We are a small workshop that builds laboratory machines to order. University robotics groups ask us for a six-legged space mining rover: a prototype that travels over a bed of dry sand, holds itself down, and takes samples from below the surface. It is for teaching and trials, so its works should stay visible, and students will bolt small instruments of their own to it. Each customer may ask for changes. It is a middle-priced research machine.

It works indoors in sand and fine dust, with grains up to 1 mm. Small ripples should not jar the joints. The push on the sampling tool may exceed the rover's own weight, and the rover must stay put. If power fails, it must settle without damage.

Power comes by a 10 mm tether from the laboratory's 12 V, 80 A supply. The tether ends in an XT90 plug with two extra signal contacts for the operator's stop. A second stop must be on the rover. Either one cuts the motors and leaves the control electronics alive.

| Need | Target or limit |
|---|---|
| Yearly volume | 3 |
| Size while travelling | within 750 × 750 mm, 400 mm high |
| Mass, empty | at most 5.5 kg |
| Speed on level ground | at least 0.2 m/s |
| Slope | 10° |
| Ground clearance | at least 25 mm |
| Sampling depth, held down | at least 40 mm |
| Push at the sampling tool | at least 60 N |
| Sample carried per outing | at least 50 cm³ |
| Continuous power | 310 W at 12 V |

# The design

**1. Pushing harder than the rover weighs**

At the 5.5 kg limit the rover weighs 54 N, and the tool may push with 60 N. Weight alone can't hold it down, so some feet must grip the ground.

Giving all six legs both a wheel and a gripper would add about 1.3 kg by estimate and use up the mass allowance. I split the jobs: three legs end in wheels and three in claws, alternating round the body. Three wheels always stand firmly on uneven ground. The claws stay raised while it rolls.

For the load cases I take 5.5 kg plus 0.1 kg of sample: 55 N. With the front pair 177 mm ahead of the centre and the rear wheel 246 behind it, the rear one carries most: 55 × 177/423 = 23 N.

**2. Legs built round a servo**

Belts from motors in the body would lighten the legs, but they would have to cross two moving joints. I use serial-bus servos in the joints, three a leg, with a pivot opposite the horn. Every joint is then carried on both sides, by the horn and by a 3 × 7 × 3 flanged bearing.

The servo sets the proportions. Two cases tail to tail need 2 × 35.1 = 70.2 mm, so the thigh is 71 between axes. The hip is 36 long, which leaves 0.5 between its core and the thigh's round end.

Rolling, the wheel shins slope at 72°. The tyre's contact is then 72 mm outside the lift axis and 36 mm outside the knee.

| Axis | Needs | Has, rated / peak |
|---|---|---|
| Rear lift, standing | 23 N × 0.072 m = 1.7 N·m, about 1.5 after the leg's own weight | 1.6 / 4.9 |
| Wheel knee, full wheel pull | 23 × 0.036 + 5.9 × 0.152 = 1.7 N·m | 1.6 / 4.9 |
| Swing, wheel scrubbing (friction 0.6) | 14 N × 0.108 m = 1.5 N·m | 1.0 / 2.9 |
| Wheel on 10° | 55 × sin 10° / 3 × 0.0425 = 0.14 N·m | 0.25 / 0.6 |

The 1.0 N·m servo is too weak for the lifts, so all six lifts and the three wheel knees get the stronger STS3250. The other nine are STS3215. Standing, the rear lift is within a tenth of its rating by estimate, so its heating has to be measured. Full wheel pull adds 5.9 N × 0.091 m = 0.54 N·m to a lift, which takes the rear one over its rating, as it does the rear knee, so that is for short spells. Steering on the spot is too.

At the hip, two spring pins 24 apart carry the lift's torque from the aluminium cheek into the nylon core: 4.9 / 0.024 = 204 N a pin.

**3. A wheel that is sprung to roll and rigid to drill**

The wheels are bought 85 × 36 model-car tyres and rims. Each runs on two 25 × 32 × 4 bearings round the motor's tube, so the gearmotor's shaft only turns it.

Each fork slides on a size 9 ball guide, 4 mm up and 6 mm down. The spring of 2 N/mm is compressed by 7 mm, so it carries 14 N at the zero of that travel. While drilling, a moving strut would let the body shift as the push changes. A latching solenoid therefore lays a toothed pawl into a rack on the strut, and takes current only in pulses.

**4. A grip that needs no current**

In each claw a small gearmotor turns an M6 screw. A slider on it swings three fingers through rods. At 0.1 N·m and 23 % efficiency the screw gives 2π × 0.1 × 0.23 / 0.001 = 145 N, rated at 140, and can't be driven back. Each pad gets 140/3 × 12/64, nearly 9 N, less the rod's slant.

Smooth pads would slide on sand, so each carries nine hardened spines on their own springs. With the body raised 10 mm, the claw shins stand upright under their knees, so a vertical pull puts almost no torque on the knee. If one claw took all 60 N, its lift would need 60 × 0.061 = 3.7 N·m, below its peak but over twice its rating, so only for seconds.

In dry sand this grip is too weak. Even with its pads sunk 19 mm, a claw 125 across lifts only π/4 × 12.5² × 1.9 = 233 cm³ of sand, about 3.7 N. Three claws hold 11 N together, but the drill stands 82 mm off centre and the claw beside it 235, so a 60 N push asks up to 60 × 82/235 = 21 N of that claw alone, or 1.3 N·m of its lift. Each claw therefore needs a screw anchor that goes deep into the sand. Its size and depth have to be worked out and tested; it adds mass and needs a deep enough bed.

**5. Getting sand up and into a cup**

A bare auger lets the spoil fall back round itself. Mine turns inside a 16 mm tube that follows an 18 mm bit into the ground, and the sand leaves by two ports into a cup.

- The drill stands in a tower 82 mm off centre, because the board and power gear fill the middle.
- The raised bit is 46 mm above the ground. A stroke of 100 reaches 54 mm deep, or 44 with the body raised for the claws.
- A hole gives 10.7 cm³. The auger's channel keeps about 9.5 of the first, so 50 cm³ takes six holes.
- The feed is another M6 screw: 2π × 0.05 × 0.23 / 0.001 = 72 N, rated at 70.
- The auger's lower end and its bush are hardened steel, because they rub in sand.

**6. An open body with one power path**

Two aluminium plates 36 mm apart clamp the swing servos. A clear acrylic deck on 70 mm posts keeps the wiring in view and has ten spare M3 holes. The tower's opaque rings still hide the drill, so they need windows or clear plastic. The tower has two posts of its own, which keep the drill's push from bending the acrylic.

Power runs from the inlet through a 40 A fuse and a 70 A relay to one board. Both stops are in series with the relay's coil; the logic is fed ahead of it. Each leg has an 8 A fuse. Its three servo leads and one loom leave by a 22 mm grommet; all but the swing servo's lead hang in slack loops, so the leg can stretch.

**Making, at three a year**

No piece justifies a mould.

- Plates, cheeks and lugs: 5052 aluminium, 1.9 mm, laser-cut, tumbled, anodised.
- Leg shells, forks and most claw pieces: PA12, powder-printed; the seats of bearings and finger pins are machined afterwards.
- Panels and servo cradles: PETG, filament-printed. Tower rings: PLA.
- Lead screws, drive nuts, finger pins and spines: turned.
- Bought: 18 servos, 8 gearmotors, 3 solenoids, bearings, ball guides, tyres, rims, connectors.

**Assembly and service**

1. Fit clinch nuts and grommets to the bottom plate. Stand the swing servos in their cradles, add the panels, and bolt on the top plate.
2. Close each thigh round its servos and add hip and shin. Slide the leg onto its swing servo.
3. Fit the deck, then the sampler, built on the bench. Pin the bit on from below, since it is wider than the tube's bush. Stack the tower.
4. Plug in the leads, screw the electrics tray on from below, and push its power plug home through the top plate's opening.
5. Set the joint zeros on a stand and test both stops.

The tray comes down by four screws once its power plug is pulled; its thin leads are then unplugged. With the drill fully lowered, the cup pulls off against a magnet.

**Check against the brief**

| Target | Verdict |
|---|---|
| 3 a year | Met: no dedicated moulds |
| Size | Met without the anchors: about 650 × 630, 341 high |
| 5.5 kg | Estimated 4.2 to 4.8 kg without the anchors; to be weighed |
| 0.2 m/s | Met on firm ground at the motor's 60 rpm: 0.27 m/s; slip in sand to be tested |
| 10° slope | Torque is enough on firm ground; sand and stability to be tested |
| 25 mm clearance | Met as drawn: 43 under the belly's feet, about 29 at the wheel forks; the slack looms hang at about 30, and at about 26 with the struts fully pushed in |
| 40 mm depth | Not met: the stroke gives 44, but the rover is held down only once the anchors hold |
| 60 N push | Not met: the feed gives 70, but the claws hold too little in dry sand; the anchors' hold is to be tested |
| 50 cm³ | The cup holds 68; sand lifting is to be tested |
| 310 W | 26 A at all ratings without the anchors, about 310 W; to be measured |
| Sand and dust | Not shown: the leg joints' bearings are only shielded, and the thighs' vents leave the servos open; a dust trial must show whether they need seals and filters |
| Middle price | Not costed; parts and hours have to be priced before release |

Weak spots still open:

- The wheels would lift at an estimated 33 N of push, so the controller holds the feed to 25 N until the anchors hold. It does so by the motor's current, and a slicker screw than I assume would push harder, so that limit has to be set against a scale.
- At the mass limit the rear strut has only about 1 mm of upward travel left, so ripples can jar that leg. It needs a stiffer spring.
- Swinging the rear leg far narrows the stance. On slopes it stays within 30°.
- The drill motor's 0.2 N·m at 1060 rpm is 22 W. I treat that as a short-time rating, to be confirmed before ordering.
- The nylon flight is 1.45 deep and wears. The brief's own 1 mm grains may jam it, and coarser ones sooner; if they do in trials, the flight must be deeper.
- The joints have no brakes. Without power the rover sinks onto four rubber feet, with the raised bit 3 mm clear on firm ground. In sand such small feet sink in, so they must be made wider. If power fails with the drill down, it settles on the drill instead, while the anchors still hold the claws; whether that does damage to either is to be tested.

The model that follows doesn't have the screw anchors yet. They hold up its release, because without them the rover can't stay put under the full push.

design.py (build123d, millimetres) builds the pieces and their assembly, and ends with product, the parts list, where each made piece names the folder of its shop programs. Its other words: bodies: what moves as one, the first standing still; joins: how the copies of a body hold; joints: a tree, each at 0 in the pose drawn; stops: copies that meet at the end of a range; loops: pins that close a linkage; couples: gears, screws, belts and cables; springs: their two ends; cables: drawn only; order: each copy with the way it comes from, and how far; show: about six seconds of the product at work; digs: goes into the ground; yearly: how many are made in a year; spec: the ratings, loads, sizes and flows of such a product; drives: what moves each axis; tools: tool points with their payload; balances: it walks, flies, swims or balances. Part 1 of 4:

FILE: design.py
"""Six-legged space mining rover: three legs end in sprung wheels, three in spined claws; a drill stands in the tower."""
import math
from collections import defaultdict

from build123d import *


# ---- Stock and standard sizes
SHEET = 1.9                       # aluminium plates
M3_CLEAR, M3_CLOSE, M2_5_CLEAR, M2_CLEAR = 3.4, 3.2, 2.9, 2.4      # ISO 273
PILOT, SMALL_PILOT = 2.3, 1.7     # for 2.9 and 2.2 thread-forming screws
SINKS = {2: (M2_CLEAR, 4.6), 3: (M3_CLEAR, 6.8), 4: (4.3, 9.1)}    # hole and countersink for ISO 10642 screws
LEAD_IN = 0.3
COARSE = {1.6: 0.35, 2: 0.4, 2.5: 0.45, 3: 0.5, 4: 0.7, 6: 1}      # pitches
DRILL_POINT = 0.3                 # of the diameter, at 118 degrees
REAM_STOCK, REAM_ROOM = 0.2, 0.6  # the drill is so much thinner than the reamer, and goes so much deeper
PLAY = 0.2                        # a side, round a bought case in a printed pocket
SEAT_TIGHT = 0.06                 # of a bearing in a bored nylon seat
KEY_WAY = 4                       # lets a hexagon key through to a set screw
SNAP_RINGS = {9: (8.6, 1.3, 1), 25: (24.2, 1.75, 1.2)}             # type SW, by their shaft: groove, height of section, thickness
GROOVE_PLAY = 0.1

# ---- Bus servos STS3215 and STS3250, which share a case of 45.2 x 24.7 x 35; the tail lies along +x, the horn faces +z
SERVO_NOSE, SERVO_TAIL, SERVO_W, SERVO_H, SERVO_R = 10.1, 35.1, 24.7, 35, 2
LEDGE_Z, RIDGE_W, SERVO_SCREW_Y, SERVO_THREAD = 16, 16, 10.25, 6           # each face has M2 holes in two ledges beside a ridge
HORN_SIDE_HOLES, IDLE_SIDE_HOLES = ([(x, y) for x in (8.3, last) for y in (-SERVO_SCREW_Y, SERVO_SCREW_Y)] for last in (29, 32.75))
BAY_X, BAY_W, BAY_FLOOR, LEAD_T = 14, 6, 12, 1.5                           # the plug of the flat lead lies sunk in the idle face
HORN_D, HORN_T, HORN_PCD, HORN_FACE, HORN_RECESS = 20, 3.2, 14, 19.5, 1.7  # 25T round horn, four M3 on 14
IDLER_D, IDLER_W, IDLER_FLANGE_D, IDLER_FLANGE = 7, 3, 8.1, 0.8            # F683ZZ
IDLER_REAMED, IDLER_PRINTED = 6.99, 6.92                                   # its seats; those in nylon are printed under and reamed
IDLER_SEAT = HORN_FACE + SHEET
IDLER_FACE = IDLER_SEAT + IDLER_FLANGE
BOSS_FACE = IDLER_FACE - IDLER_W

# ---- Body
BODY_Z = 91                       # middle of the body and hip lift axes
BODY_GAP, BODY_APOTHEM, BODY_CORNER, OPENING_R = 36, 113, 123, 58
HIP_R = 138
PANEL_L, PANEL_T, PANEL_SLOT = 96, 3, (32, 6)
PANEL_SCREW_R, PANEL_SCREW_PITCH = 105, 52
PANEL_SIDES, POWER_SIDE, STOP_HOLE = (-60, 0, 120, 180), 60, 16.2
INLET_R, INLET_SIDE = 97, 120                                              # it looks up, so the tether rises clear of the legs
INLET_SIZE, INLET_FLANGE, INLET_SCREWS = (11, 21.5, 14), 3, 30             # XT90 (2+2)
POLE_D, POLES = 4.5, (-5.5, 5.5)                                           # XT90 contacts
LINK_AT, LINK_PLUG_L = (-30, 44), 24                                       # the tray's yellow XT90 plug, in the top plate's opening
LINK_SOCKET_L, LINK_NOSE, LINK_SHROUD, LINK_EAR_Y = 18, 10, 1.2, 13        # its socket, under the plate
TETHER_D, TETHER_CLIP_T, TETHER_CLIP_X = 10, 1.5, 11
MOUNT_NOSE, MOUNT_BACK, MOUNT_W, MOUNT_GAP = 17.5, 38, 29, 0.6
MOUNT_BOLT_X, MOUNT_BOLT_Y, MOUNT_EAR_D = 26, 16, 7.5
POST_R, POST_ANGLE, POST_L, POST_AF = 90, -15, 70, 5.5
DECK_R, DECK_T, DECK_CORNER = 130, 3, 12
DECK_SPARE_HOLES = [(-64, 60), (-56, 44), (-44, 64), (-36, 52), (-71, 20), (-71, -4), (-58, -44), (-34, -46), (-40, -62), (-52, -77)]
BOARD_L, BOARD_W, BOARD_T, BOARD_R, BOARD_LIFT = 116, 116, 1.6, 6, 8
BOARD_HOLES = [(x, y) for x in (-52, 52) for y in (-52, 52)]
# Sockets on the board: each leg's lift and knee servos, its swing servo and its wheel or claw, then the rest
BUS_SOCKETS = {"right wheel": (51, -20), "left wheel": (-51, -20), "rear wheel": (16, 51), "front claw": (-12, -51), "right claw": (51, 21), "left claw": (-51, 21)}
SWING_SOCKETS = {"right wheel": (52, -7), "left wheel": (-52, -7), "rear wheel": (3, 52), "front claw": (1, -52), "right claw": (52, 8), "left claw": (-52, 8)}
FOOT_SOCKETS = {"right wheel": (52, -37), "left wheel": (-52, -37), "rear wheel": (34, 52), "front claw": (-28, -52), "right claw": (52, 36), "left claw": (-52, 36)}
SOCKETS = {"ground": (-36, 46), "supply": (-18, 46), "logic": (26, 26), "relay coil": (41, 44), "stop": (32, 44), "drill": (22, -34), "feed": (22, -24),
           "sensor": (4, -33), "terminal": (-30, -31)}
BOX_L, BOX_W, BOX_H, BOX_R, BOX_WALL, BOX_TAB_T = 124, 144, 22, 8, 2, 4
BOX_HOLES = [(x, y) for x in (-BOX_L / 2 - 4, BOX_L / 2 + 4) for y in (-20, 20)]
BOX_LIP, BOX_PLAY, CLINCH_HOLE = 1.5, 0.4, 4.2
BIT_WAY_D, BIT_WAY_H, TUBE_WAY_D = 28, 14, 19                              # a bay in the box's wall, 5 clear of the bit
RELAY_AT, RELAY_SIZE, TAB_X, TAB_Z = (10, 2), (27, 25, 27), 18.5, 8.5      # with its fixing tab
FUSE_X, FUSE_Z, FUSE_THREAD, FUSE_DEPTH = 16, 11, 12, 34                   # the logic's fuse, in the box's rear wall
MAIN_FUSE_AT, MAIN_FUSE_SIZE, MAIN_FUSE_TABS = (-40, 4), (20, 56, 16), 28  # holder of a MIDI fuse
MAIN_FUSE_COVER = 7                                                        # it comes off downward, through the box's floor
FEET, FOOT_D, FOOT_H = [(x, y) for x in (-53, 53) for y in (-63, 63)], 12, 6      # the rover parks on them, with its drill 3 clear of the ground
LOOM_HOLE_D, LOOM_HOLE_R, LOOM_HOLE_Y, GROMMET_LIP = 22, 86, 24, 1.2       # passes the widest plug
TERMINAL_AT, TERMINAL_SIZE, TERMINAL_COVER = (-98, 10), (24, 14, 12), 3
WIRE_CLIP_AT, WIRE_CLIP_TURN, WIRE_CLIP_SIZE, WIRE_CLIP_EYE_Z = (-78, -5), -70, (8, 8, 8), 5
FLOOR_Z = BODY_Z - BODY_GAP / 2
ROOF_Z = BODY_Z + BODY_GAP / 2
DECK_Z = ROOF_Z + SHEET + POST_L
TOWER_Z = DECK_Z + DECK_T

# ---- Legs; x runs outward along each link, y along its level axes
HIP_L, THIGH_L = 36, 71
CORE_BACK, CORE_FRONT, CORE_HOLLOW_R, FOOT_T = 7.5, 19, 15.6, 3
CHEEK_SCREWS, LUG_SCREWS = [(13.5, -7), (13.5, 7)], [(11.5, -15), (11.5, 15)]
CHEEK_PINS, CHEEK_PIN_D, CHEEK_PIN_L = [(15.5, -12), (15.5, 12)], 3, 12    # they carry the lift's torque
LUG_R, CHEEK_H, CHEEK_NOSE, CHEEK_R = 13, 32, 14, 8
THIGH_R, THIGH_UNDER, THIGH_W = 16.5, 15, 38
THIGH_SLOT, THIGH_PORT, THIGH_PORT_Z = (2.5, 8), 6, 9                      # vents in the thigh's back
THIGH_VENT_W, LEAD_WAY_L, TIE_AT = 13, 17, (24, 9)
SHIN_W, SHIN_DEPTH, SHIN_WALL, SHIN_FACE_T = 45, 42, 3, 2.5
SHIN_LOOP, SHIN_FACE_START, WHEEL_SHIN_L, CLAW_SHIN_L, SHIN_FLOOR = 31, -17, 53, 43, 4
SHIN_WINDOW = {WHEEL_SHIN_L: 19, CLAW_SHIN_L: 14}
STRIP_L, STRIP_W, STRIP_T = 24, 7, 1.21
FOOT_SQUARE = 24                  # four screws at the shin's end
# The controller's limits
SWING_RANGE, LIFT_RANGE, WHEEL_KNEE_RANGE, CLAW_KNEE_RANGE = (-62, 62), (-30, 90), (5, 135), (-10, 120)

# ---- Wheel strut, in the shin's frame
STRUT_BUMP, STRUT_DROOP = 4, 6
RUNNER_SIZE, RAIL_SIZE, BALL_GUIDE_H = (28.9, 20, 8), (40, 9, 6.5), 10     # miniature ball guide, size 9
RUNNER_HOLES, RAIL_HOLES = [(x, y) for x in (-5, 5) for y in (-7.5, 7.5)], [(-8, 0), (12, 0)]
RUNNER_X, RAIL_X, RAIL_Z, BRIDGE_X, BRIDGE_T = 40.7, 40.2, 5.5, 25.5, 3.5
STRUT_W, STRUT_T, STRUT_TOP, STRUT_GAP = 37, 5, 26.5, 0.5
STRUT_SPRING = dict(wire=0.8, outer=6.2, active_coils=13, free_length=25.5, fitted_length=18.5)      # 2 N/mm; it bears the standing rover as drawn
STRUT_SPRING_X, STRUT_SPRING_AT = 27.5, (-15, 11)
STRUT_PIN_AT, STRUT_PIN_Z, SPRING_PIN_D = (36, 12.8), 2, 2
CLUTCH_SIZE, CLUTCH_STROKE, CLUTCH_SCREW_Z = (13, 16, 24), 2, (-7, -17)
CLUTCH_X, CLUTCH_Y, CLUTCH_Z = 44.5, 5, -8                                 # middle of the solenoid's nose
DOG_D, DOG_OUT, DOG_PIN = 5, 5, 3
PAWL_W, PAWL_T, PAWL_BACK = 8.6, 1.21, 2.5
RACK_Y, RACK_PITCH, RACK_GAPS, RACK_MOUTH, TOOTH_ROOT, TOOTH_H, TOOTH_FLANK = 14, 2.5, 7, 1.65, 1.4, 1.7, 10
BRIDGE_Z = RAIL_Z + BALL_GUIDE_H

# ---- Wheel; z runs along the axle from the tyre's middle toward its open side
AXLE_X, TYRE_OFFSET = 115, 7
TYRE_D, TYRE_W, TYRE_SHOULDER, TREAD_DEPTH, TREAD_COUNT, TREAD_ANGLE = 85, 36, 10, 1.5, 26, 35
RIM_D, RIM_SPOKES = 58, 6
FORK_PLATE_T, FORK_ARM_Y, FORK_ARM_T, FORK_BOSS_D, FORK_BOSS_END, GUSSET_TOE = 3, 28, 6, 25, 42, -6
WHEEL_MOTOR_D, WHEEL_MOTOR_L, WHEEL_MOTOR_Z, WHEEL_MOTOR_SCREWS = 20, 42, 5, 15
SHAFT_D, SHAFT_L, MOTOR_WALL = 4, 10, 2
COUPLER_AF, COUPLER_L, COUPLER_Z, COUPLER_BORE, COUPLER_SET = 12, 12, 9, 6.5, 3      # 12 mm wheel hex
HUB_WEB, WASHER_T, RIM_WALL = 2, 0.5, 2
WHEEL_BEARING_D, WHEEL_BEARING_W, WHEEL_BEARING_Z, HUB_BORE = 32, 4, (-13, 2), 30.4  # two 6705 on the motor's tube
WHEEL_JOURNAL, WHEEL_JOURNAL_END, WHEEL_PILOT = 24.97, 9, 7.02                       # they slide on, and a snap ring keeps them
HUB_D, HUB_WALL, SPOKE_Z, SPOKE_T, RIM_SCREW_R = 53.9, 2, 14.5, 3, 23

# ---- Claw; z runs outward from the shin's end, x toward a finger
CLAW_PLATE_D, PILLAR_R, PILLAR_D, PILLAR_L, PILLAR_THREAD = 84, 35, 6, 55, 9
HOUSING_R, HOUSING_BORE_R, HOUSING_BACK, HOUSING_SCREW_R, ARM_T = 21, 15, 7, 18, 11
PALM_Z, PALM_T = SHEET + PILLAR_L, 9
PIVOT_R, PIVOT_Z, CRANK_L, CRANK_ANGLE, FINGER_L = 44, 27, 12, -8, 30
FINGER_W, FINGER_GAP, FINGER_END, EYE_R, TONGUE_T = 12, 6.5, 36, 4.5, 6
FINGER_CLOSE, FINGER_OPEN = -13, 46
ROD_L, SLIDER_PIN_R, SLIDER_T = 20, 27, 8
PIN_D, PIN_HEAD_D, PIN_HEAD_T, PIN_RUN, PIN_TIGHT = 3, 6, 1.2, 3.35, 0.06
PIN_PRINTED = 2.97                                                         # the pins' seats are printed under and reamed
PAD_L, PAD_W, PAD_T, PAD_BACK_T, PAD_LUG_H, PAD_R = 35, 42, 13, 3, 12, 45
SPINE_RAKE, SPINE_PITCH, SPINE_SEAT = 30, 9, 3                             # they hook inward, by 43 degrees in the shut claw
SPINE_GRID = [(5.5 + k * SPINE_PITCH, y) for k in (-1, 0, 1) for y in (-14, 0, 14)]      # on the pad's back
SPINE_D, SPINE_L, SPINE_HEAD_D, SPINE_HEAD_T, SPINE_POINT, SPINE_TIP_D, STUD_H = 1.5, 9, 2.8, 1, 2.5, 0.2, 1.5
SPINE_BORE, PEG_SOCKET = SPINE_HEAD_D + 2 * PLAY, 3.6                      # the bore guides head and spring; its wider mouth takes a peg
SPINE_SPRING = dict(wire=0.3, outer=2.8, active_coils=9, free_length=11, fitted_length=8.5)
PAD_HOLE_D, PAD_HOLE_Z, PAD_HOLE_DEPTH, PAD_RIB_X, PAD_RIB_T = 2, 6, 1.5, (-5, 0, 5), 2
PAD_SCREWS = [(-6, -9), (6, 9)]
SLEEVE_D, SLEEVE_WALL, SLEEVE_PLAY, SLEEVE_BACK, SLEEVE_FRONT, COLLAR_L = 23.4, 1.2, 0.3, 21, 6.5, 6      # a telescope keeps sand off the screw
DUST_CAP_D, DUST_CAP_T, DUST_CAP_BARB = 17.3, 3, 0.5
COLLAR_D = SLEEVE_D - 2 * (SLEEVE_WALL + SLEEVE_PLAY)
PAD_Z = PIVOT_Z + FINGER_END + PAD_LUG_H + PAD_BACK_T

# ---- Screw drive of the claws and the drill feed; z from the motor's face
N20_SIZE, N20_SHAFT_D, N20_SHAFT_L, N20_SCREWS = (12, 10, 24), 3, 10, 9
N20_TAIL_D, N20_TAIL_L = 5, 1.5                                            # the rear bearing's boss, as high as the solder tags
CLAW_MOTOR_Z = 24
SCREW_D, SCREW_PITCH, SCREW_HEAD_D, SCREW_HEAD_Z, SCREW_HEAD_L = 6, 1, 8, 4, 7
SCREW_NECK_D, SCREW_NECK_L, SCREW_CHAMFER, SCREW_SET_Z = 4.6, 2, 0.7, 7
JOURNAL_D, JOURNAL_L, JOURNAL_PLAY, CLIP_D, CLIP_T, CLIP_GROOVE = 4, 6.2, 0.02, 3.2, 0.6, 0.7
THRUST_D, THRUST_W, THRUST_SHOULDER = 11, 4, 9.4                           # bearing 694
THRUST_RING, THRUST_BOSS = (11.4, 1.3, 1), 2                               # snap ring SB 11 (groove, height of section, thickness), in a boss under the palm
FEED_BOSS_D, FEED_BOSS_WAY, CLIP_WAY = 14.4, 15, 7.4                       # the like boss under the tower's base, its notch in the deck, and the clip's way in
NUT_D, NUT_L, NUT_FLANGE_D, NUT_FLANGE_T, NUT_TIGHT = 9, 8, 12, 1.5, 0.06
NUT_RING_Z = 6                                                             # from the flange's face to the snap ring, which takes the pull
NUT_ROOM = 1                                                               # from the raised feed nut to its screw's head
HALL_SIZE, MAGNET_D, MAGNET_T = (4, 3, 1.5), 3, 2
HALL_ANGLE, HALL_R, HALL_BEYOND = 85, 16.5, 1.5                            # a switch sits beyond each stop, and trips about 1 before it
THRUST_SEAT = THRUST_D - SEAT_TIGHT
CLAW_SCREW_L = PALM_Z - CLAW_MOTOR_Z
CLAW_NUT_Z = SLIDER_T / 2 - THRUST_BOSS
SCREW_SOCKET = N20_SHAFT_L + PLAY - SCREW_HEAD_Z

# ---- Tower and sampler; z from the top of the clear deck
TOWER_AT_R, TOWER_AT_ANGLE, TOWER_TURN = 82, 30, 15
TOWER_R, RING_H, RING_WALL, RING_LIP, BASE_T, CAP_R, CAP_T = 46, 11, 3, 1.6, 6, 48, 3
# Each ring has one colour
RING_COLOURS = ["Teal", "Yellow", "Blue", "Navy", "Navy", "Green", "Red", "Yellow", "Purple", "Red", "Green", "Red", "Blue"]
CAP_Z = BASE_T + RING_H * len(RING_COLOURS)
SENSOR_SIZE = (38, 36, 5)
BASE_SCREWS = [(-13, 33.5), (13, -33.5)]                                   # into two posts, which keep the drill's thrust off the acrylic
BASE_HEAD_D, BASE_NOTCH_ANGLE = 6.2, -67.5                                 # room for their heads; in the raised side it opens square to the flat
BASE_RISE, RISE_FROM, SOCKET_FLOOR, SOCKET_PLAY = 14, -8, 3, 0.1
GUIDE_R, GUIDE_D, GUIDE_PLAY, GUIDE_FLOAT, FEED_X, FEED_STROKE = 36, 6, 0.2, 1, 32, 100
EYE_Z, EYE_L, EYE_D, NUT_Z, NUT_LUG_D, NUT_LUG_H = 16, 22, 11, 7, 16, 12   # on the carriage, from the drill motor's face
CARRIAGE_FLOOR, CARRIAGE_HUB_D, MOTOR_PILOT_D = 4, 30, 7.5
HEAD_T, HEAD_SOCKET, CAP_SCREWS, CAP_POCKET_D = 4, 6, [(0, 25), (0, -25)], 16
TOWER_CABLE_X, TOWER_CABLE_SLOT, SENSOR_LEAD_X, SENSOR_SLOT = -36, (16, 8), -15, (6, 11)      # both pass their plugs
HALL_AT = (16, 31)
CARRIAGE_Z = BASE_RISE - EYE_Z + FEED_STROKE
HEAD_Z = CARRIAGE_Z + EYE_Z + EYE_L
FEED_MOTOR_Z = CARRIAGE_Z + NUT_Z + NUT_L + NUT_ROOM + SCREW_HEAD_L + SCREW_HEAD_Z
FEED_SCREW_L = FEED_MOTOR_Z - THRUST_W
GUIDE_L = HEAD_Z + HEAD_SOCKET - SOCKET_FLOOR

# ---- Drill; z runs down from its motor's face. Tube and auger go into the ground together, and the spoil leaves by two ports into a cup
DRILL_MOTOR_D, DRILL_MOTOR_L, DRILL_MOTOR_SCREWS = 25, 50, 17
DRILL_BEARING_BORE, DRILL_BEARING_D, DRILL_BEARING_W = 10, 19, 5           # bearing 6800
NOSE_Z, NOSE_D, NOSE_SCREWS, NOSE_FLANGE_T, LID_Z, LID_T = 15.5, 22, [(0, 17), (0, -17)], 2, 22, 1.8
DRILL_SHAFT_D, DRILL_SHAFT_Z, DRILL_SHAFT_END, DRILL_JOURNAL, DRILL_HUB_D = 12, 4.5, 22, 10.01, 9.8
DRILL_SET, KEY_ANGLE = 7.5, 45                                             # two set screws above the bearing; at full feed a key reaches them under the deck
AUGER_D, AUGER_Z, AUGER_END, AUGER_PIN_Z = 6, 12.5, 208.5, 18.5
# The auger lifts sand from 600 rpm, and runs at 1060 under its rated load. Its channel holds 9.5 cm3; the anchored rover's hole, 44 deep, gives 10.7
FLIGHT_D, FLIGHT_CORE, FLIGHT_PITCH, FLIGHT_T, FLIGHT_Z = 12.4, 9.5, 9, 2, 23.5
LAND_D, LAND_Z, LAND_SOCKET, LAND_PIN_Z = 12.6, 196.5, 6.1, 204.5          # the hardened head, whose flight runs in the shoe
BIT_SHANK_D, AUGER_SLOT_W, AUGER_SLOT_L = 8, 2, 7
BIT_W, BIT_T, BIT_L, BIT_POINT, BIT_WEDGE, TIP_Z = 18, 1.9, 10.5, 3, 60, 236
TUBE_D, TUBE_WALL, TUBE_Z, TUBE_END, PORT_D, PORT_Z, PORT_ANGLE, PUNCH_HOLE = 16, 1.5, 20.5, 212, 6, 25.5, 60, 3
SHOE_BORE, SHOE_SEAT, SHOE_SPIGOT_D, SHOE_SPIGOT_L, SHOE_NOSE_L = 12.7, 14.4, 14.3, 10, 6.5
SPOUT_R, SPOUT_D, SPOUT_END = 10, 6.6, 30                                  # a collar of the nose leads the spoil over the cup's inner wall
BUSH_D, BUSH_SPIGOT, WIPER_D, WIPER_T = 22, 18.6, 20, 4
CUP_L, CUP_W, CUP_H, CUP_R, CUP_X, CUP_WALL, CUP_ROOM, CUP_PLAY = 52, 55, 45, 12, -3, 1.2, 0.7, 0.3      # 68 cm3 under the ports: 0.1 kg of sand
TONGUE_W, TONGUE_H, TONGUE_Z, TONGUE_END = 24, 2, 24.5, -8.5               # the cup hangs on this
CATCH_D, CATCH_T, CATCH_X = 6, 3, 18
DRILL_BEARING_SEAT = DRILL_BEARING_D - SEAT_TIGHT
DRILL_BEARING_Z = NOSE_Z - DRILL_BEARING_W
TUBE_BORE = TUBE_D - 2 * TUBE_WALL
BIT_Z = TIP_Z - BIT_L
BIT_PIN_Z = BIT_Z + AUGER_SLOT_L / 2

# ---- Pose: corner of the body, swing, slope of the shin below level, and the side of the fork or the claw's lift and turn
WHEEL_LEGS = {"right wheel": (-30, -8, 65, 1), "left wheel": (210, 48, 72, -1), "rear wheel": (90, -1, 62, 1)}
CLAW_LEGS = {"front claw": (-90, -1, 19, 77, 0), "right claw": (30, 17, 17, 82, 180), "left claw": (150, -24, 24, 82, 180)}
CORNERS = [leg[0] for leg in (*WHEEL_LEGS.values(), *CLAW_LEGS.values())]
LOOM_HOLES = {corner: (LOOM_HOLE_R, LOOM_HOLE_Y if corner % 180 == 150 else -LOOM_HOLE_Y) for corner in CORNERS}      # each on the side away from the hatch's corner

ADD, CUT = Mode.ADD, Mode.SUBTRACT
ON = (Align.CENTER, Align.CENTER, Align.MIN)
ACROSS_X = Plane.YZ                                  # its z is x; points are (y, z)
ACROSS_Y = Plane((0, 0, 0), (0, 0, 1), (0, 1, 0))    # its z is y; points are (z, x)


def polar(r, angle):
    return (r * math.cos(math.radians(angle)), r * math.sin(math.radians(angle)))


def turned_by(point, angle):
    return tuple(Vector(*point).rotate(Axis.Z, angle))[:2]


def shifted(spots, along):
    return [(x + along, y) for x, y in spots]


def both_ends(spots):
    """A servo's holes at the thigh's two ends."""
    return [(along, y) for x, y in spots for along in (x, THIGH_L - x)]


def raked(x, y):
    """On the pad's back, with z along a spine."""
    return Plane(Pos(x, y) * Rot(0, -SPINE_RAKE, 0))


def wheel_lift(slope, rise=0):
    """The thigh's lift at which the tyre stands on the floor, with the body raised by rise."""
    return math.degrees(math.asin((TYRE_D / 2 - BODY_Z - rise + AXLE_X * math.sin(math.radians(slope))) / THIGH_L))


def crank_pin(angle):
    """Radius and height of a finger's inner pin when the finger has opened by angle."""
    along, up = polar(CRANK_L, angle + CRANK_ANGLE)
    return PIVOT_R - along, PIVOT_Z + up


def slider_z(angle):
    r, z = crank_pin(angle)
    return z + math.sqrt(ROD_L ** 2 - (r - SLIDER_PIN_R) ** 2)


SLIDER_CLOSED = slider_z(FINGER_CLOSE)
SLIDER_OPEN = PALM_Z - SLIDER_T / 2
CLAW_SWITCH_Z = (SLIDER_CLOSED - HALL_BEYOND, SLIDER_OPEN + HALL_BEYOND)
TOWER_AT = polar(TOWER_AT_R, TOWER_AT_ANGLE)
DECK_POSTS = [polar(POST_R, POST_ANGLE + 60 * k) for k in range(2, 7)]
POSTS = DECK_POSTS + [(TOWER_AT[0] + x, TOWER_AT[1] + y) for x, y in (turned_by(at, TOWER_TURN) for at in BASE_SCREWS)]
MOUNT_BOLTS = [(MOUNT_BOLT_X, -MOUNT_BOLT_Y), (MOUNT_BOLT_X, MOUNT_BOLT_Y)]
INLET_HOLES = [(0, -INLET_SCREWS / 2), (0, INLET_SCREWS / 2)]
LINK_EARS = [(side * INLET_SCREWS / 2, LINK_EAR_Y) for side in (1, -1)]
RIM_SCREWS = [polar(RIM_SCREW_R, 120 * k) for k in range(3)]
TRAY_TABS = [(RELAY_AT[0] + TAB_X, RELAY_AT[1]), *((MAIN_FUSE_AT[0] + side * MAIN_FUSE_TABS / 2, MAIN_FUSE_AT[1]) for side in (1, -1))]
HORN_HOLES = [polar(HORN_PCD / 2, 90 * k) for k in range(4)]
FOOT_HOLES = [(x, y) for x in (-FOOT_SQUARE / 2, FOOT_SQUARE / 2) for y in (-FOOT_SQUARE / 2, FOOT_SQUARE / 2)]
PILLARS = [polar(PILLAR_R, 60 + 120 * k) for k in range(3)]
HOUSING_SCREWS = [polar(HOUSING_SCREW_R, 60 + 120 * k) for k in range(3)]
GUIDES = [polar(GUIDE_R, 45), polar(GUIDE_R, -45)]      # nearly in line with the feed screw, so that it can't cock the carriage
DRILL_MOTOR_HOLES = [(0, -DRILL_MOTOR_SCREWS / 2), (0, DRILL_MOTOR_SCREWS / 2)]
PANEL_SCREWS = [(PANEL_SCREW_R, y) for y in (-PANEL_SCREW_PITCH / 2, PANEL_SCREW_PITCH / 2)]


# ---- Features; each works on the part that is being built
def block(x0, x1, y0, y1, z0, z1, mode=ADD):
    with Locations(((x0 + x1) / 2, (y0 + y1) / 2, (z0 + z1) / 2)):
        Box(abs(x1 - x0), abs(y1 - y0), abs(z1 - z0), mode=mode)


def boss(d, z0, z1, at=((0, 0),), plane=Plane.XY, mode=ADD):
    with Locations(*[plane.location * Pos(x, y, min(z0, z1)) for x, y in at]):
        Cylinder(d / 2, abs(z1 - z0), align=ON, mode=mode)


def hole(d, z0, z1, at=((0, 0),), plane=Plane.XY):
    boss(d, z0, z1, at, plane, CUT)


def cone(d0, d1, z0, z1, at=((0, 0),), plane=Plane.XY, mode=CUT):
    if z0 > z1:
        d0, d1, z0, z1 = d1, d0, z1, z0
    with Locations(*[plane.location * Pos(x, y, z0) for x, y in at]):
        Cone(d0 / 2, d1 / 2, z1 - z0, align=ON, mode=mode)


def seat(d, mouth, end, at=((0, 0),), plane=Plane.XY):
    """A bore with a lead-in at its mouth."""
    hole(d, mouth, end, at, plane)
    cone(d + 2 * LEAD_IN, d, mouth, mouth + math.copysign(LEAD_IN, end - mouth), at, plane)


def blind_hole(d, mouth, depth, drill, drill_depth):
    """A reamed or tapped hole on the z axis over its deeper drilled hole; negative depths go down."""
    floor = mouth + drill_depth
    hole(d, mouth, mouth + depth)
    hole(drill, mouth, floor)
    cone(drill, 0, floor, floor + math.copysign(DRILL_POINT * drill, depth))


def tapped_hole(d, mouth, depth):
    blind_hole(d, mouth, depth, d - COARSE[d], depth + math.copysign(3 * COARSE[d], depth))


def reamed_hole(d, mouth, depth):
    blind_hole(d, mouth, depth, d - REAM_STOCK, depth + math.copysign(REAM_ROOM, depth))


def sunk_hole(face, end, at, size=3, plane=Plane.XY):
    d, head = SINKS[size]
    hole(d, face, end, at, plane)
    cone(head, d, face, face + math.copysign((head - d) / 2, end - face), at, plane)


def band(bore, outside, z0, z1, mode=ADD):
    revolve(profile((bore / 2, z0), (outside / 2, z0), (outside / 2, z1), (bore / 2, z1)), Axis.Z, mode=mode)


def profile(*points):
    """Half a section (radius, height) to revolve about z."""
    with BuildSketch(Plane.XZ) as section:
        Polygon(*points, align=None)
    return section.sketch


def hexagon(across_flats, z):
    with BuildSketch(Plane.XY.offset(z)) as section:
        RegularPolygon(across_flats / 2, 6, major_radius=False)
    return section.sketch


def octagon(r, z, inset=0.0):
    with BuildSketch(Plane.XY.offset(z)) as section:
        RegularPolygon(r - inset / math.cos(math.pi / 8), 8)
    return section.sketch


def wrapped(circles, plane=Plane.XY):
    """The outline that a taut band makes round circles (x, y, r), given anticlockwise."""
    normals = []
    for (x0, y0, r0), (x1, y1, r1) in zip(circles, circles[1:] + circles[:1]):
        normals.append(math.atan2(y1 - y0, x1 - x0) - math.acos((r0 - r1) / math.hypot(x1 - x0, y1 - y0)))

    def on(k, angle):
        x, y, r = circles[k % len(circles)]
        return x + r * math.cos(angle), y + r * math.sin(angle)

    with BuildSketch(plane) as outline:
        with BuildLine():
            for k, leave in enumerate(normals):
                sweep_angle = (leave - normals[k - 1]) % math.tau
                ThreePointArc(on(k, normals[k - 1]), on(k, leave - sweep_angle / 2), on(k, leave))
                Line(on(k, leave), on(k + 1, leave))
        make_face()
    return outline.sketch


def servo_outline(z, grow=0.0):
    with BuildSketch(Plane.XY.offset(z)) as outline:
        with Locations(((SERVO_TAIL - SERVO_NOSE) / 2, 0)):
            RectangleRounded(SERVO_TAIL + SERVO_NOSE + 2 * grow, SERVO_W + 2 * grow, SERVO_R)
    return outline.sketch


def flatted_shaft(d, z0, z1):
    boss(d, z0, z1)
    block(d / 2 - 0.5, d, -d, d, 2, z1, CUT)


# ---- Body
def body_outline():
    """Six sides with a leg at each cut-off corner."""
    half = (BODY_APOTHEM - BODY_CORNER * math.cos(math.pi / 6)) * 2
    with BuildSketch() as outline:
        Polygon(*[turned_by((BODY_CORNER, y), corner) for corner in range(30, 390, 60) for y in (-half, half)], align=None)
        fillet(outline.vertices(), 3)
    return outline.sketch


def body_holes(servo_holes):
    """The holes that both plates have: the swing servos' bolts and screws, and the panels' fixings."""
    for d, spots in ((M3_CLEAR, MOUNT_BOLTS), (M2_CLEAR, servo_holes[2:])):
        hole(d, 0, SHEET, [turned_by((HIP_R - x, y), corner) for corner in CORNERS for x, y in spots])
    hole(M3_CLEAR, 0, SHEET, [turned_by(at, side) for side in (*PANEL_SIDES, POWER_SIDE) for at in PANEL_SCREWS])


def box_outline(z, inset=0.0):
    with BuildSketch(Plane.XY.offset(z)) as outline:
        RectangleRounded(BOX_L - 2 * inset, BOX_W - 2 * inset, BOX_R - inset)
    return outline.sketch


def make_bottom_plate():
    with BuildPart() as plate:
        extrude(body_outline(), SHEET)
        body_holes(IDLE_SIDE_HOLES)
        hole(TUBE_D + 1.4, 0, SHEET, [TOWER_AT])
        extrude(box_outline(0, BOX_WALL), SHEET, mode=CUT)              # hatch for the board
        hole(CLINCH_HOLE, 0, SHEET, BOX_HOLES)
        hole(LOOM_HOLE_D, 0, SHEET, [turned_by(at, corner) for corner, at in LOOM_HOLES.items()])
    return plate.part


def make_top_plate():
    with BuildPart() as plate:
        extrude(body_outline(), SHEET)
        with BuildSketch() as opening:
            RegularPolygon(OPENING_R, 6, rotation=30)
            fillet(opening.vertices(), 6)
        extrude(amount=SHEET, mode=CUT)
        body_holes(HORN_SIDE_HOLES)
        hole(BUSH_SPIGOT + PLAY, 0, SHEET, [TOWER_AT])
        hole(M3_CLEAR, 0, SHEET, POSTS)
        inlet = Plane(Rot(0, 0, INLET_SIDE) * Pos(INLET_R, 0))
        with BuildSketch(inlet):
            RectangleRounded(INLET_SIZE[0] + 2 * PLAY, INLET_SIZE[1] + 2 * PLAY, 0.5)
        extrude(amount=SHEET, mode=CUT)
        hole(M3_CLEAR, 0, SHEET, INLET_HOLES, inlet)
        hole(M3_CLEAR, 0, SHEET, LINK_EARS, Plane(Pos(*LINK_AT)))
    return plate.part


def panel_blank():
    """A wall on its outer face, with two ribs that take a screw from above and end in a peg below."""
    depth = BODY_APOTHEM - PANEL_SCREW_R
    ribs = [(y, depth) for _, y in PANEL_SCREWS]
    with BuildSketch(Plane.XZ) as section:
        Trapezoid(PANEL_L, PANEL_T, 60, align=(Align.CENTER, Align.MIN))
    extrude(section.sketch, BODY_GAP / 2, both=True)
    for x, _ in ribs:
        block(x - 3.5, x + 3.5, -BODY_GAP / 2, BODY_GAP / 2, PANEL_T, depth + 3.5)
    at = [(z, x) for x, z in ribs]
    seat(PILOT, BODY_GAP / 2, BODY_GAP / 2 - 9, at, ACROSS_Y)
    cone(3.1, 2.5, -BODY_GAP / 2, -BODY_GAP / 2 - 1.7, at, ACROSS_Y, ADD)


def make_side_panel():
    with BuildPart() as panel:
        panel_blank()
        with BuildSketch():
            RectangleRounded(*PANEL_SLOT, 0.8)
        extrude(amount=PANEL_T, mode=CUT)
    return panel.part


def make_power_panel():
    with BuildPart() as panel:
        panel_blank()
        hole(STOP_HOLE, 0, PANEL_T)
    return panel.part


def make_servo_mount():
    """One of two cradles that the plates' bolts draw onto the ledges of a swing servo; in the servo's frame."""
    low, high = MOUNT_GAP / 2, BODY_GAP / 2
    with BuildPart() as mount:
        block(MOUNT_NOSE, MOUNT_BACK, -MOUNT_W / 2, MOUNT_W / 2, low, high)
        fillet(mount.edges().filter_by(Axis.Z), 1)
        boss(MOUNT_EAR_D, low, high, MOUNT_BOLTS)
        extrude(servo_outline(0, PLAY), LEDGE_Z, mode=CUT)
        loft([servo_outline(low, PLAY + LEAD_IN), servo_outline(low + 1, PLAY)], mode=CUT)
        block(0, SERVO_TAIL + PLAY, -RIDGE_W / 2 - PLAY, RIDGE_W / 2 + PLAY, LEDGE_Z, high, CUT)
        hole(M3_CLEAR, low, high, MOUNT_BOLTS)
        hole(M2_CLEAR, LEDGE_Z, high, HORN_SIDE_HOLES[2:] + IDLE_SIDE_HOLES[2:])
    return mount.part


def make_belly_box():
    """A tray that carries board, relay and fuses, and comes off from below; its lip centres it and covers the hatch's edge."""
    lip, posts = BOX_WALL + BOX_PLAY, BOX_H + SHEET + BOARD_LIFT
    with BuildPart() as box:
        extrude(box_outline(0), BOX_H)
        with BuildSketch(Plane.XY.offset(BOX_H)):
            with Locations(*[(x - math.copysign(2, x), y) for x, y in BOX_HOLES]):
                RectangleRounded(13, 12, 3)
        extrude(amount=-BOX_TAB_T)
        hole(M3_CLEAR, BOX_H - BOX_TAB_T, BOX_H, BOX_HOLES)
        extrude(box_outline(BOX_H, lip), SHEET + 1)
        chamfer(box.edges().group_by(Axis.Z)[-1], 0.5)
        extrude(box_outline(BOX_WALL, BOX_WALL), BOX_H - 2 * BOX_WALL, mode=CUT)
        extrude(box_outline(BOX_WALL, lip + BOX_LIP), posts, mode=CUT)
        for x, y in BOARD_HOLES:
            block(x, math.copysign(BOX_L / 2 - 1, x), y - 1, y + 1, BOX_WALL, BOX_H - 1)
        boss(7, BOX_WALL, posts, BOARD_HOLES)
        seat(PILOT, posts, posts - 9, BOARD_HOLES)
        boss(7, BOX_WALL, BOX_WALL + TAB_Z, TRAY_TABS)
        seat(PILOT, BOX_WALL + TAB_Z, 1.5, TRAY_TABS)
        hole(FUSE_THREAD + 2 * PLAY, BOX_W / 2 - BOX_WALL, BOX_W / 2, [(FUSE_Z, FUSE_X)], ACROSS_Y)
        with Locations(MAIN_FUSE_AT):
            Box(MAIN_FUSE_SIZE[0] + 2 * PLAY, MAIN_FUSE_SIZE[1] + 2 * PLAY, BOX_WALL, align=ON, mode=CUT)
        with BuildSketch():                                             # the wall steps in round the drill
            add(box_outline(0))
            with Locations(TOWER_AT):
                Circle(BIT_WAY_D / 2 + BOX_WALL, mode=Mode.INTERSECT)
        extrude(amount=BOX_H)
        hole(BIT_WAY_D, 0, BIT_WAY_H, [TOWER_AT])
        cone(BIT_WAY_D, TUBE_WAY_D, BIT_WAY_H, BOX_H, [TOWER_AT])
    return box.part


def cup_outline(plane, grow=0.0):
    with BuildSketch(plane) as outline:
        with Locations((CUP_X, 0)):
            RectangleRounded(CUP_L + 2 * grow, CUP_W + 2 * grow, CUP_R + grow)
    return outline.sketch


def tower_openings(plane):
    """The ways of the cup and of the leads through the tower's base and the deck."""
    with BuildSketch(plane) as openings:
        add(cup_outline(Plane.XY, CUP_ROOM))
        with Locations((TOWER_CABLE_X, 0)):
            SlotOverall(*TOWER_CABLE_SLOT, rotation=90)
    return openings.sketch


def make_clear_deck():
    with BuildPart() as deck:
        with BuildSketch() as outline:
            RegularPolygon(DECK_R, 6, rotation=30)
            fillet(outline.vertices(), DECK_CORNER)
        extrude(amount=DECK_T)
        hole(M3_CLEAR, 0, DECK_T, POSTS + DECK_SPARE_HOLES)
        tower = Plane((*TOWER_AT, 0), (*polar(1, TOWER_TURN), 0))
        extrude(tower_openings(tower), DECK_T, mode=CUT)
        extrude(wrapped([(x, 0, FEED_BOSS_WAY / 2) for x in (0, FEED_X)], tower), DECK_T, mode=CUT)      # clears the boss of the feed's bearing
    return deck.part


def make_controller_board():
    with BuildPart() as board:
        with BuildSketch():
            RectangleRounded(BOARD_L, BOARD_W, BOARD_R)
        extrude(amount=BOARD_T)
        hole(M3_CLOSE, 0, BOARD_T, BOARD_HOLES)
        hole(4.3, 0, BOARD_T, [SOCKETS["supply"], SOCKETS["ground"]])   # under the M4 terminals
    return board.part


# ---- Hip, thigh and shin
def make_hip_core():
    """Wraps the swing servo's nose; its foot holds the idle bearing."""
    with BuildPart() as core:
        block(CORE_BACK, CORE_FRONT, -HORN_FACE, HORN_FACE, -HORN_FACE, HORN_FACE)
        hole(2 * CORE_HOLLOW_R, -HORN_FACE, HORN_FACE)
        corner = (CORE_FRONT - 3, HORN_FACE - 3)
        outline = [(0, 0, 8), (CORE_BACK + 3, -corner[1], 3), (corner[0], -corner[1], 3), (*corner, 3), (CORE_BACK + 3, corner[1], 3)]
        extrude(wrapped(outline, Plane.XY.offset(-HORN_FACE - FOOT_T)), FOOT_T)
        seat(IDLER_FLANGE_D + 0.4, -HORN_FACE - FOOT_T, -IDLER_SEAT)
        hole(IDLER_PRINTED, -IDLER_SEAT, -HORN_FACE)
        for side in (1, -1):
            seat(PILOT, side * HORN_FACE, side * (HORN_FACE - 8.3), CHEEK_SCREWS, Plane.XZ)
        seat(PILOT, HORN_FACE, HORN_FACE - 8.3, LUG_SCREWS)
        seat(CHEEK_PIN_D, HORN_FACE, HORN_FACE + SHEET - CHEEK_PIN_L - 0.5, CHEEK_PINS, Plane.XZ)
    return core.part


def make_hip_lug():
    with BuildPart() as lug:
        extrude(wrapped([(0, 0, LUG_R), *((x, y, HORN_FACE - abs(y)) for x, y in LUG_SCREWS)]), SHEET)
        hole(M3_CLOSE, 0, SHEET, HORN_HOLES + LUG_SCREWS)
        hole(6, 0, SHEET)
    return lug.part


def cheek_blank():
    """About the lift axis, reaching back to the hip core."""
    with BuildSketch() as outline:
        with Locations((CHEEK_NOSE, 0)):
            Rectangle(HIP_L + CHEEK_NOSE - CORE_BACK, CHEEK_H, align=(Align.MAX, Align.CENTER))
        fillet(outline.vertices().group_by(Axis.X)[-1], CHEEK_R)
        fillet(outline.vertices().group_by(Axis.X)[0], 2)
    extrude(outline.sketch, SHEET)
    hole(M3_CLOSE, 0, SHEET, shifted(CHEEK_SCREWS, -HIP_L))


def make_horn_cheek():
    with BuildPart() as cheek:
        cheek_blank()
        hole(M3_CLOSE, 0, SHEET, HORN_HOLES)
        hole(CHEEK_PIN_D, 0, SHEET, shifted(CHEEK_PINS, -HIP_L))
        hole(6, 0, SHEET)
    return cheek.part


def make_idle_cheek():
    with BuildPart() as cheek:
        cheek_blank()
        hole(IDLER_REAMED, 0, SHEET)
    return cheek.part


def thigh_half(opening, servo_holes, under):
    """Half a shell round the lift and knee servos, which lie tail to tail; z = 0 is the seam, and under is the sign of the underside's y."""
    top, ridge, vent = THIGH_W / 2, RIDGE_W / 2 + PLAY, BAY_X - BAY_W / 2
    with BuildPart() as half:
        with BuildSketch():
            SlotCenterPoint((THIGH_L / 2, 0), (THIGH_L, 0), 2 * THIGH_R)
        extrude(amount=top)
        block(-THIGH_R, THIGH_L + THIGH_R, under * THIGH_UNDER, under * THIGH_R, 0, top, CUT)
        chamfer(half.edges().group_by(Axis.Z)[-1], 0.6)
        chamfer(half.edges().group_by(Axis.Z)[0], PLAY)
        with BuildSketch():
            with Locations((THIGH_L / 2, 0)):
                RectangleRounded(THIGH_L + 2 * (SERVO_NOSE + PLAY), SERVO_W + 2 * PLAY, SERVO_R + PLAY)
        extrude(amount=LEDGE_Z, mode=CUT)
        block(0, THIGH_L, -ridge, ridge, LEDGE_Z, SERVO_H / 2 + PLAY, CUT)
        hole(opening, LEDGE_Z, top, both_ends([(0, 0)]))
        sunk_hole(top, LEDGE_Z, both_ends(servo_holes), 2)
        block(vent, THIGH_L - vent, 0, under * THIGH_R, 0, THIGH_VENT_W, CUT)      # lays the servos' sides open to the air
        with Locations((BAY_X, -under * THIGH_R, THIGH_PORT_Z)):
            Box(THIGH_SLOT[0], THIGH_R, THIGH_SLOT[1], mode=CUT)
    return half.part


def make_thigh_horn_half():
    return thigh_half(HORN_D + 1, HORN_SIDE_HOLES, -1)


def make_thigh_idle_half():
    """Each servo's lead bends over in a recess and leaves by the vent, into which it is laid from the seam with its plugs on."""
    vent, floor = BAY_X - BAY_W / 2, SERVO_H / 2 + PLAY
    with BuildPart() as half:
        add(thigh_half(9, IDLE_SIDE_HOLES, 1))
        block(vent, THIGH_L - vent, 0, THIGH_R, 0, LEDGE_Z, CUT)
        for start in (vent, THIGH_L - vent - LEAD_WAY_L):
            block(start, start + LEAD_WAY_L, 0, THIGH_R, LEDGE_Z, floor, CUT)
        hole(3, floor, THIGH_W / 2, [TIE_AT])                           # for the loom's tie
        with Locations((THIGH_L - BAY_X, -THIGH_R, THIGH_PORT_Z)):
            Box(THIGH_PORT, THIGH_R, THIGH_PORT, mode=CUT)
    return half.part

def shin_shell(length):
    """Two cheeks with a loop each, a flat outer face and a floor; the knee axis is y."""
    half, inner, depth = SHIN_W / 2, SHIN_W / 2 - SHIN_WALL, SHIN_DEPTH / 2
    with BuildPart() as shin:
        with BuildSketch(Plane.XZ) as side:
            with Locations((length, 0)):
                Rectangle(length + SHIN_LOOP, SHIN_DEPTH, align=(Align.MAX, Align.CENTER))
            fillet(side.vertices().group_by(Axis.X)[0], 7)
            fillet(side.vertices().group_by(Axis.X)[-1], 2)
            with Locations((8 - SHIN_LOOP, 0)):
                RectangleRounded(8, SHIN_DEPTH - 10, 3, mode=CUT)
            with Locations((length - 10, -12.5), (length - 10, 12.5)):
                Circle(2.3, mode=CUT)
        extrude(amount=half, both=True)
        block(-SHIN_LOOP, length - SHIN_FLOOR, -inner, inner, -depth, depth - SHIN_FACE_T, CUT)
        block(-SHIN_LOOP, SHIN_FACE_START, -inner, inner, 0, depth, CUT)
        with BuildSketch(Plane.XZ):                                     # clears the thigh when the knee is stretched
            Polygon((SHIN_FACE_START, depth - SHIN_FACE_T), (SHIN_FACE_START + 10, depth - SHIN_FACE_T), (SHIN_FACE_START, depth - 0.9), align=None)
        extrude(amount=inner, both=True, mode=CUT)
        block(length - SHIN_FLOOR - SHIN_WINDOW[length], length - SHIN_FLOOR, -inner, inner, 0, depth, CUT)
        horn_side = Plane.XZ.offset(half)
        with BuildSketch(horn_side):
            SlotOverall(STRIP_L + 2 * PLAY, STRIP_W + 2 * PLAY)
        extrude(amount=-STRIP_T, mode=CUT)
        with BuildSketch(horn_side):
            with Locations((1, 14)):
                SlotOverall(20, 3.5)
            with Locations((-5, -13), (length - 9, 0)):
                Circle(1.5)
            with Locations(*HORN_HOLES[::2]):
                Circle(M3_CLOSE / 2)
        extrude(amount=-SHIN_WALL, mode=CUT)
        seat(IDLER_FLANGE_D + 0.4, half, IDLER_SEAT, plane=ACROSS_Y)
        hole(IDLER_PRINTED, inner, IDLER_SEAT, plane=ACROSS_Y)
    return shin.part


def make_wheel_shin():
    floor, inner, back = WHEEL_SHIN_L - SHIN_FLOOR, SHIN_W / 2 - SHIN_WALL, -SHIN_DEPTH / 2
    beside, behind, ahead = RUNNER_SIZE[1] / 2 + PLAY, RAIL_Z - STRUT_T - STRUT_GAP, RAIL_Z + STRUT_GAP
    rack, pawl, bed = RACK_Y - STRUT_GAP, CLUTCH_X - PAWL_W / 2 - PLAY, CLUTCH_X + CLUTCH_SIZE[0] / 2
    with BuildPart() as shin:
        add(shin_shell(WHEEL_SHIN_L))
        with BuildSketch(Plane.XZ):
            with Locations((24.5, -1)):
                RectangleRounded(11, 25, 1.5)
        extrude(amount=SHIN_W / 2, both=True, mode=CUT)
        # the bridge in the window, which carries the ball guide's runner
        block(BRIDGE_X, floor, -inner, inner, BRIDGE_Z, BRIDGE_Z + BRIDGE_T)
        hole(M3_CLEAR, BRIDGE_Z, BRIDGE_Z + BRIDGE_T, shifted(RUNNER_HOLES, RUNNER_X))
        with BuildSketch(Plane.XY.offset(BRIDGE_Z)):
            with Locations((RUNNER_X, 0)):
                SlotOverall(14, 3)
        extrude(amount=BRIDGE_T, mode=CUT)
        # seats of the spring and the stop pin, and the strut's way through the floor
        for side in (1, -1):
            block(BRIDGE_X, RUNNER_X, side * beside, side * inner, ahead, BRIDGE_Z)
        seat(STRUT_SPRING["outer"] + 0.6, RUNNER_X, STRUT_SPRING_X, [STRUT_SPRING_AT], ACROSS_X)
        seat(SPRING_PIN_D, BRIDGE_Z + BRIDGE_T, ahead, [STRUT_PIN_AT])
        block(floor, WHEEL_SHIN_L, -inner, inner, behind, BRIDGE_Z, CUT)
        block(floor, WHEEL_SHIN_L, rack, inner, CLUTCH_Z - 2, behind, CUT)
        # bed of the solenoid, and the channel that takes the pawl's load off its plunger
        block(floor, bed, -inner, CLUTCH_Y + PLAY, back, behind, CUT)
        block(bed, WHEEL_SHIN_L, -inner, CLUTCH_Y + PLAY, back, back + 2, CUT)
        sunk_hole(WHEEL_SHIN_L, bed, [(CLUTCH_Y + z, CLUTCH_Z) for z in CLUTCH_SCREW_Z], 2, ACROSS_X)
        block(pawl - 3, floor, CLUTCH_Y + PLAY, rack, CLUTCH_Z - 2, behind)
        block(pawl, floor, CLUTCH_Y, rack, back, CLUTCH_Z + PAWL_T / 2 + PLAY, CUT)
        block(CLUTCH_X - DOG_D / 2 - PLAY, CLUTCH_X + DOG_D / 2 + PLAY, CLUTCH_Y, rack, back, CLUTCH_Z + DOG_D / 2 + 1, CUT)
    return shin.part


def make_clutch_pawl():
    """About its pin, with the teeth toward +y. Their flanks lean enough to let go under load, and too little to be pushed out."""
    root = RACK_Y - STRUT_GAP - TOOTH_H - CLUTCH_Y - DOG_PIN
    with BuildPart() as pawl:
        with BuildSketch():
            with Locations((0, root)):
                Rectangle(PAWL_W, root + PAWL_BACK, align=(Align.CENTER, Align.MAX))
                with GridLocations(RACK_PITCH, 0, 3, 1):
                    Trapezoid(TOOTH_ROOT, TOOTH_H, 90 - TOOTH_FLANK, align=(Align.CENTER, Align.MIN))
        extrude(amount=PAWL_T)
        hole(SPRING_PIN_D + PLAY, 0, PAWL_T)
    return pawl.part


def make_claw_shin():
    floor = CLAW_SHIN_L - SHIN_FLOOR
    with BuildPart() as shin:
        add(shin_shell(CLAW_SHIN_L))
        boss(7, floor - 5, floor, FOOT_HOLES, ACROSS_X)
        seat(PILOT, CLAW_SHIN_L, floor - 5, FOOT_HOLES, ACROSS_X)
        hole(18, floor, CLAW_SHIN_L, plane=ACROSS_X)
    return shin.part


def make_horn_strip():
    with BuildPart() as strip:
        with BuildSketch():
            SlotOverall(STRIP_L, STRIP_W)
        extrude(amount=STRIP_T)
        hole(M3_CLOSE, 0, STRIP_T, HORN_HOLES[::2])
    return strip.part


# ---- Wheel
def wheel_fork(side):
    """Strut, plate, arm and motor tube, in the shin's frame; side is the sign of the arm's y."""
    top = WHEEL_SHIN_L + STRUT_BUMP
    under, arm_out = top + FORK_PLATE_T, FORK_ARM_Y + FORK_ARM_T
    face, shoulder, axle = TYRE_OFFSET - WHEEL_MOTOR_Z, TYRE_OFFSET - WHEEL_BEARING_Z[0], [(0, AXLE_X)]
    (pin_x, pin_y), (spring_y, spring_z), spring_end = STRUT_PIN_AT, STRUT_SPRING_AT, STRUT_SPRING_X + STRUT_SPRING["fitted_length"]
    runner, pin = RUNNER_SIZE[1] / 2 + STRUT_GAP, SPRING_PIN_D / 2
    (groove_d, _, ring_t), groove, end = SNAP_RINGS[FORK_BOSS_D], TYRE_OFFSET - WHEEL_BEARING_Z[1] - WHEEL_BEARING_W, TYRE_OFFSET - WHEEL_JOURNAL_END
    with BuildPart() as fork:
        with BuildSketch(Plane.YZ.offset(top)):
            with Locations((side * (arm_out - SHIN_W / 2) / 2, 0)):
                RectangleRounded(arm_out + SHIN_W / 2, SHIN_DEPTH, 2)
        extrude(amount=FORK_PLATE_T)
        with BuildSketch(Plane.XZ.offset(-side * FORK_ARM_Y)):
            Polygon((under, -16), (AXLE_X, -FORK_BOSS_D / 2 + 1), (AXLE_X, FORK_BOSS_D / 2 - 1), (under, 16), align=None)
        extrude(amount=-side * FORK_ARM_T)
        with BuildSketch(Plane.XY):
            Polygon((under, side * GUSSET_TOE), (under + 10, side * FORK_ARM_Y), (under, side * FORK_ARM_Y), align=None)
        extrude(amount=12, both=True)
        boss(FORK_BOSS_D, side * FORK_ARM_Y, side * FORK_BOSS_END, axle, ACROSS_Y)
        boss(FORK_BOSS_D + 2, side * shoulder, side * FORK_ARM_Y, axle, ACROSS_Y)      # shoulder and journal of the wheel's bearings
        boss(WHEEL_JOURNAL, side * groove, side * shoulder, axle, ACROSS_Y)
        boss(groove_d, side * (end + 0.5), side * groove, axle, ACROSS_Y)
        boss(WHEEL_JOURNAL, side * (end + 0.5), side * (groove - ring_t - GROOVE_PLAY), axle, ACROSS_Y)
        cone(WHEEL_JOURNAL, WHEEL_JOURNAL - 1, side * (end + 0.5), side * end, axle, ACROSS_Y, ADD)
        seat(WHEEL_MOTOR_D + 2 * PLAY, side * FORK_BOSS_END, side * face, axle, ACROSS_Y)
        hole(WHEEL_MOTOR_D + 2 * PLAY, side * end, side * (face - MOTOR_WALL), axle, ACROSS_Y)
        hole(WHEEL_PILOT, side * face, side * (face - MOTOR_WALL), axle, ACROSS_Y)
        hole(M2_5_CLEAR, side * face, side * (face - MOTOR_WALL), [(z, AXLE_X) for z in (-WHEEL_MOTOR_SCREWS / 2, WHEEL_MOTOR_SCREWS / 2)], ACROSS_Y)
        # the strut: bed of the rail, slot for the stop pin, post for the spring and the clutch's rack
        block(top, AXLE_X - TYRE_D / 2, -runner, runner, RAIL_Z, BRIDGE_Z + STRUT_GAP, CUT)
        block(STRUT_TOP, top, -STRUT_W / 2, STRUT_W / 2, RAIL_Z - STRUT_T, RAIL_Z)
        chamfer(fork.edges().group_by(Axis.X)[0], 0.5)
        sunk_hole(RAIL_Z - STRUT_T, RAIL_Z, shifted(RAIL_HOLES, RAIL_X), 4)
        block(pin_x - pin - STRUT_DROOP, pin_x + pin + STRUT_BUMP + STRUT_GAP, pin_y - pin - PLAY, pin_y + pin + PLAY, 0, RAIL_Z, CUT)
        block(spring_end, top, -STRUT_W / 2, spring_y + 3.5, RAIL_Z, spring_z + 3.5)
        cone(4.2, 3.4, spring_end, spring_end - 3, [STRUT_SPRING_AT], ACROSS_X, ADD)
        block(CLUTCH_X - RACK_PITCH * (RACK_GAPS - 1) / 2, top, RACK_Y, STRUT_W / 2, CLUTCH_Z - 1.5, RAIL_Z - STRUT_T)
        with BuildSketch(Plane.XY.offset(CLUTCH_Z)):
            with Locations((CLUTCH_X, RACK_Y)):
                with GridLocations(RACK_PITCH, 0, RACK_GAPS, 1):
                    Trapezoid(RACK_MOUTH, TOOTH_H, 90 - TOOTH_FLANK, align=(Align.CENTER, Align.MIN))
        extrude(amount=2, both=True, mode=CUT)
    return fork.part


def make_right_fork():
    return wheel_fork(1)


def make_left_fork():
    return wheel_fork(-1)


def make_wheel_hub():
    """Carries the rim on two bearings, so that the motor's shaft only turns it. With the rim off, a key reaches the coupler through the notch."""
    (near, far), bore = WHEEL_BEARING_Z, WHEEL_BEARING_D - SEAT_TIGHT
    with BuildPart() as hub:
        boss(WHEEL_BEARING_D + 2 * HUB_WALL, near, far + WHEEL_BEARING_W)
        boss(HUB_D, -HUB_WEB, 0)
        band(HUB_D - 2 * HUB_WALL, HUB_D, 0, SPOKE_Z)
        chamfer(hub.edges().group_by(Axis.Z)[-1].sort_by(SortBy.RADIUS)[-1], 0.5)
        boss(5.5, 0, SPOKE_Z, RIM_SCREWS)
        seat(SMALL_PILOT, SPOKE_Z, SPOKE_Z - 8, RIM_SCREWS)
        block(-KEY_WAY / 2, KEY_WAY / 2, 0, HUB_D / 2, COUPLER_Z + COUPLER_SET - KEY_WAY / 2, SPOKE_Z, CUT)
        hole(HUB_BORE, near, SPOKE_Z)
        seat(bore, near, near + WHEEL_BEARING_W)
        seat(bore, far + WHEEL_BEARING_W, far)
    return hub.part


def make_wheel_coupler():
    with BuildPart() as coupler:
        extrude(hexagon(COUPLER_AF, 0), COUPLER_L)
        hole(SHAFT_D, 0, COUPLER_L)                                     # reamed below, M4 above
        hole(3, 0, COUPLER_AF / 2, [(COUPLER_SET, 0)], ACROSS_Y)        # M3
    return coupler.part


def spring_tube(spring):
    with BuildPart() as tube:
        boss(spring["outer"], 0, spring["fitted_length"])
        hole(spring["outer"] - 2 * spring["wire"], 0, spring["fitted_length"])
    return tube.part


def make_strut_spring():
    return spring_tube(STRUT_SPRING)


# ---- Claw
def motor_seat(face, way):
    """Pocket, wall and screw holes for an N20 gearmotor whose shaft points along way * z."""
    block(-N20_SIZE[0] / 2 - PLAY, N20_SIZE[0] / 2 + PLAY, -N20_SIZE[1] / 2 - PLAY, N20_SIZE[1] / 2 + PLAY, face, face - way * N20_SIZE[2], CUT)
    hole(4.3, face, face + way * MOTOR_WALL)
    hole(1.8, face, face + way * MOTOR_WALL, [(-N20_SCREWS / 2, 0), (N20_SCREWS / 2, 0)])


def make_claw_plate():
    with BuildPart() as plate:
        boss(CLAW_PLATE_D, 0, SHEET)
        hole(M3_CLEAR, 0, SHEET, FOOT_HOLES + PILLARS)
        hole(18, 0, SHEET)
    return plate.part


def make_pillar():
    with BuildPart() as pillar:
        boss(PILLAR_D, 0, PILLAR_L)
        chamfer(pillar.edges().filter_by(GeomType.CIRCLE), LEAD_IN)
        tapped_hole(3, 0, PILLAR_THREAD)
        tapped_hole(3, PILLAR_L, -PILLAR_THREAD)
    return pillar.part
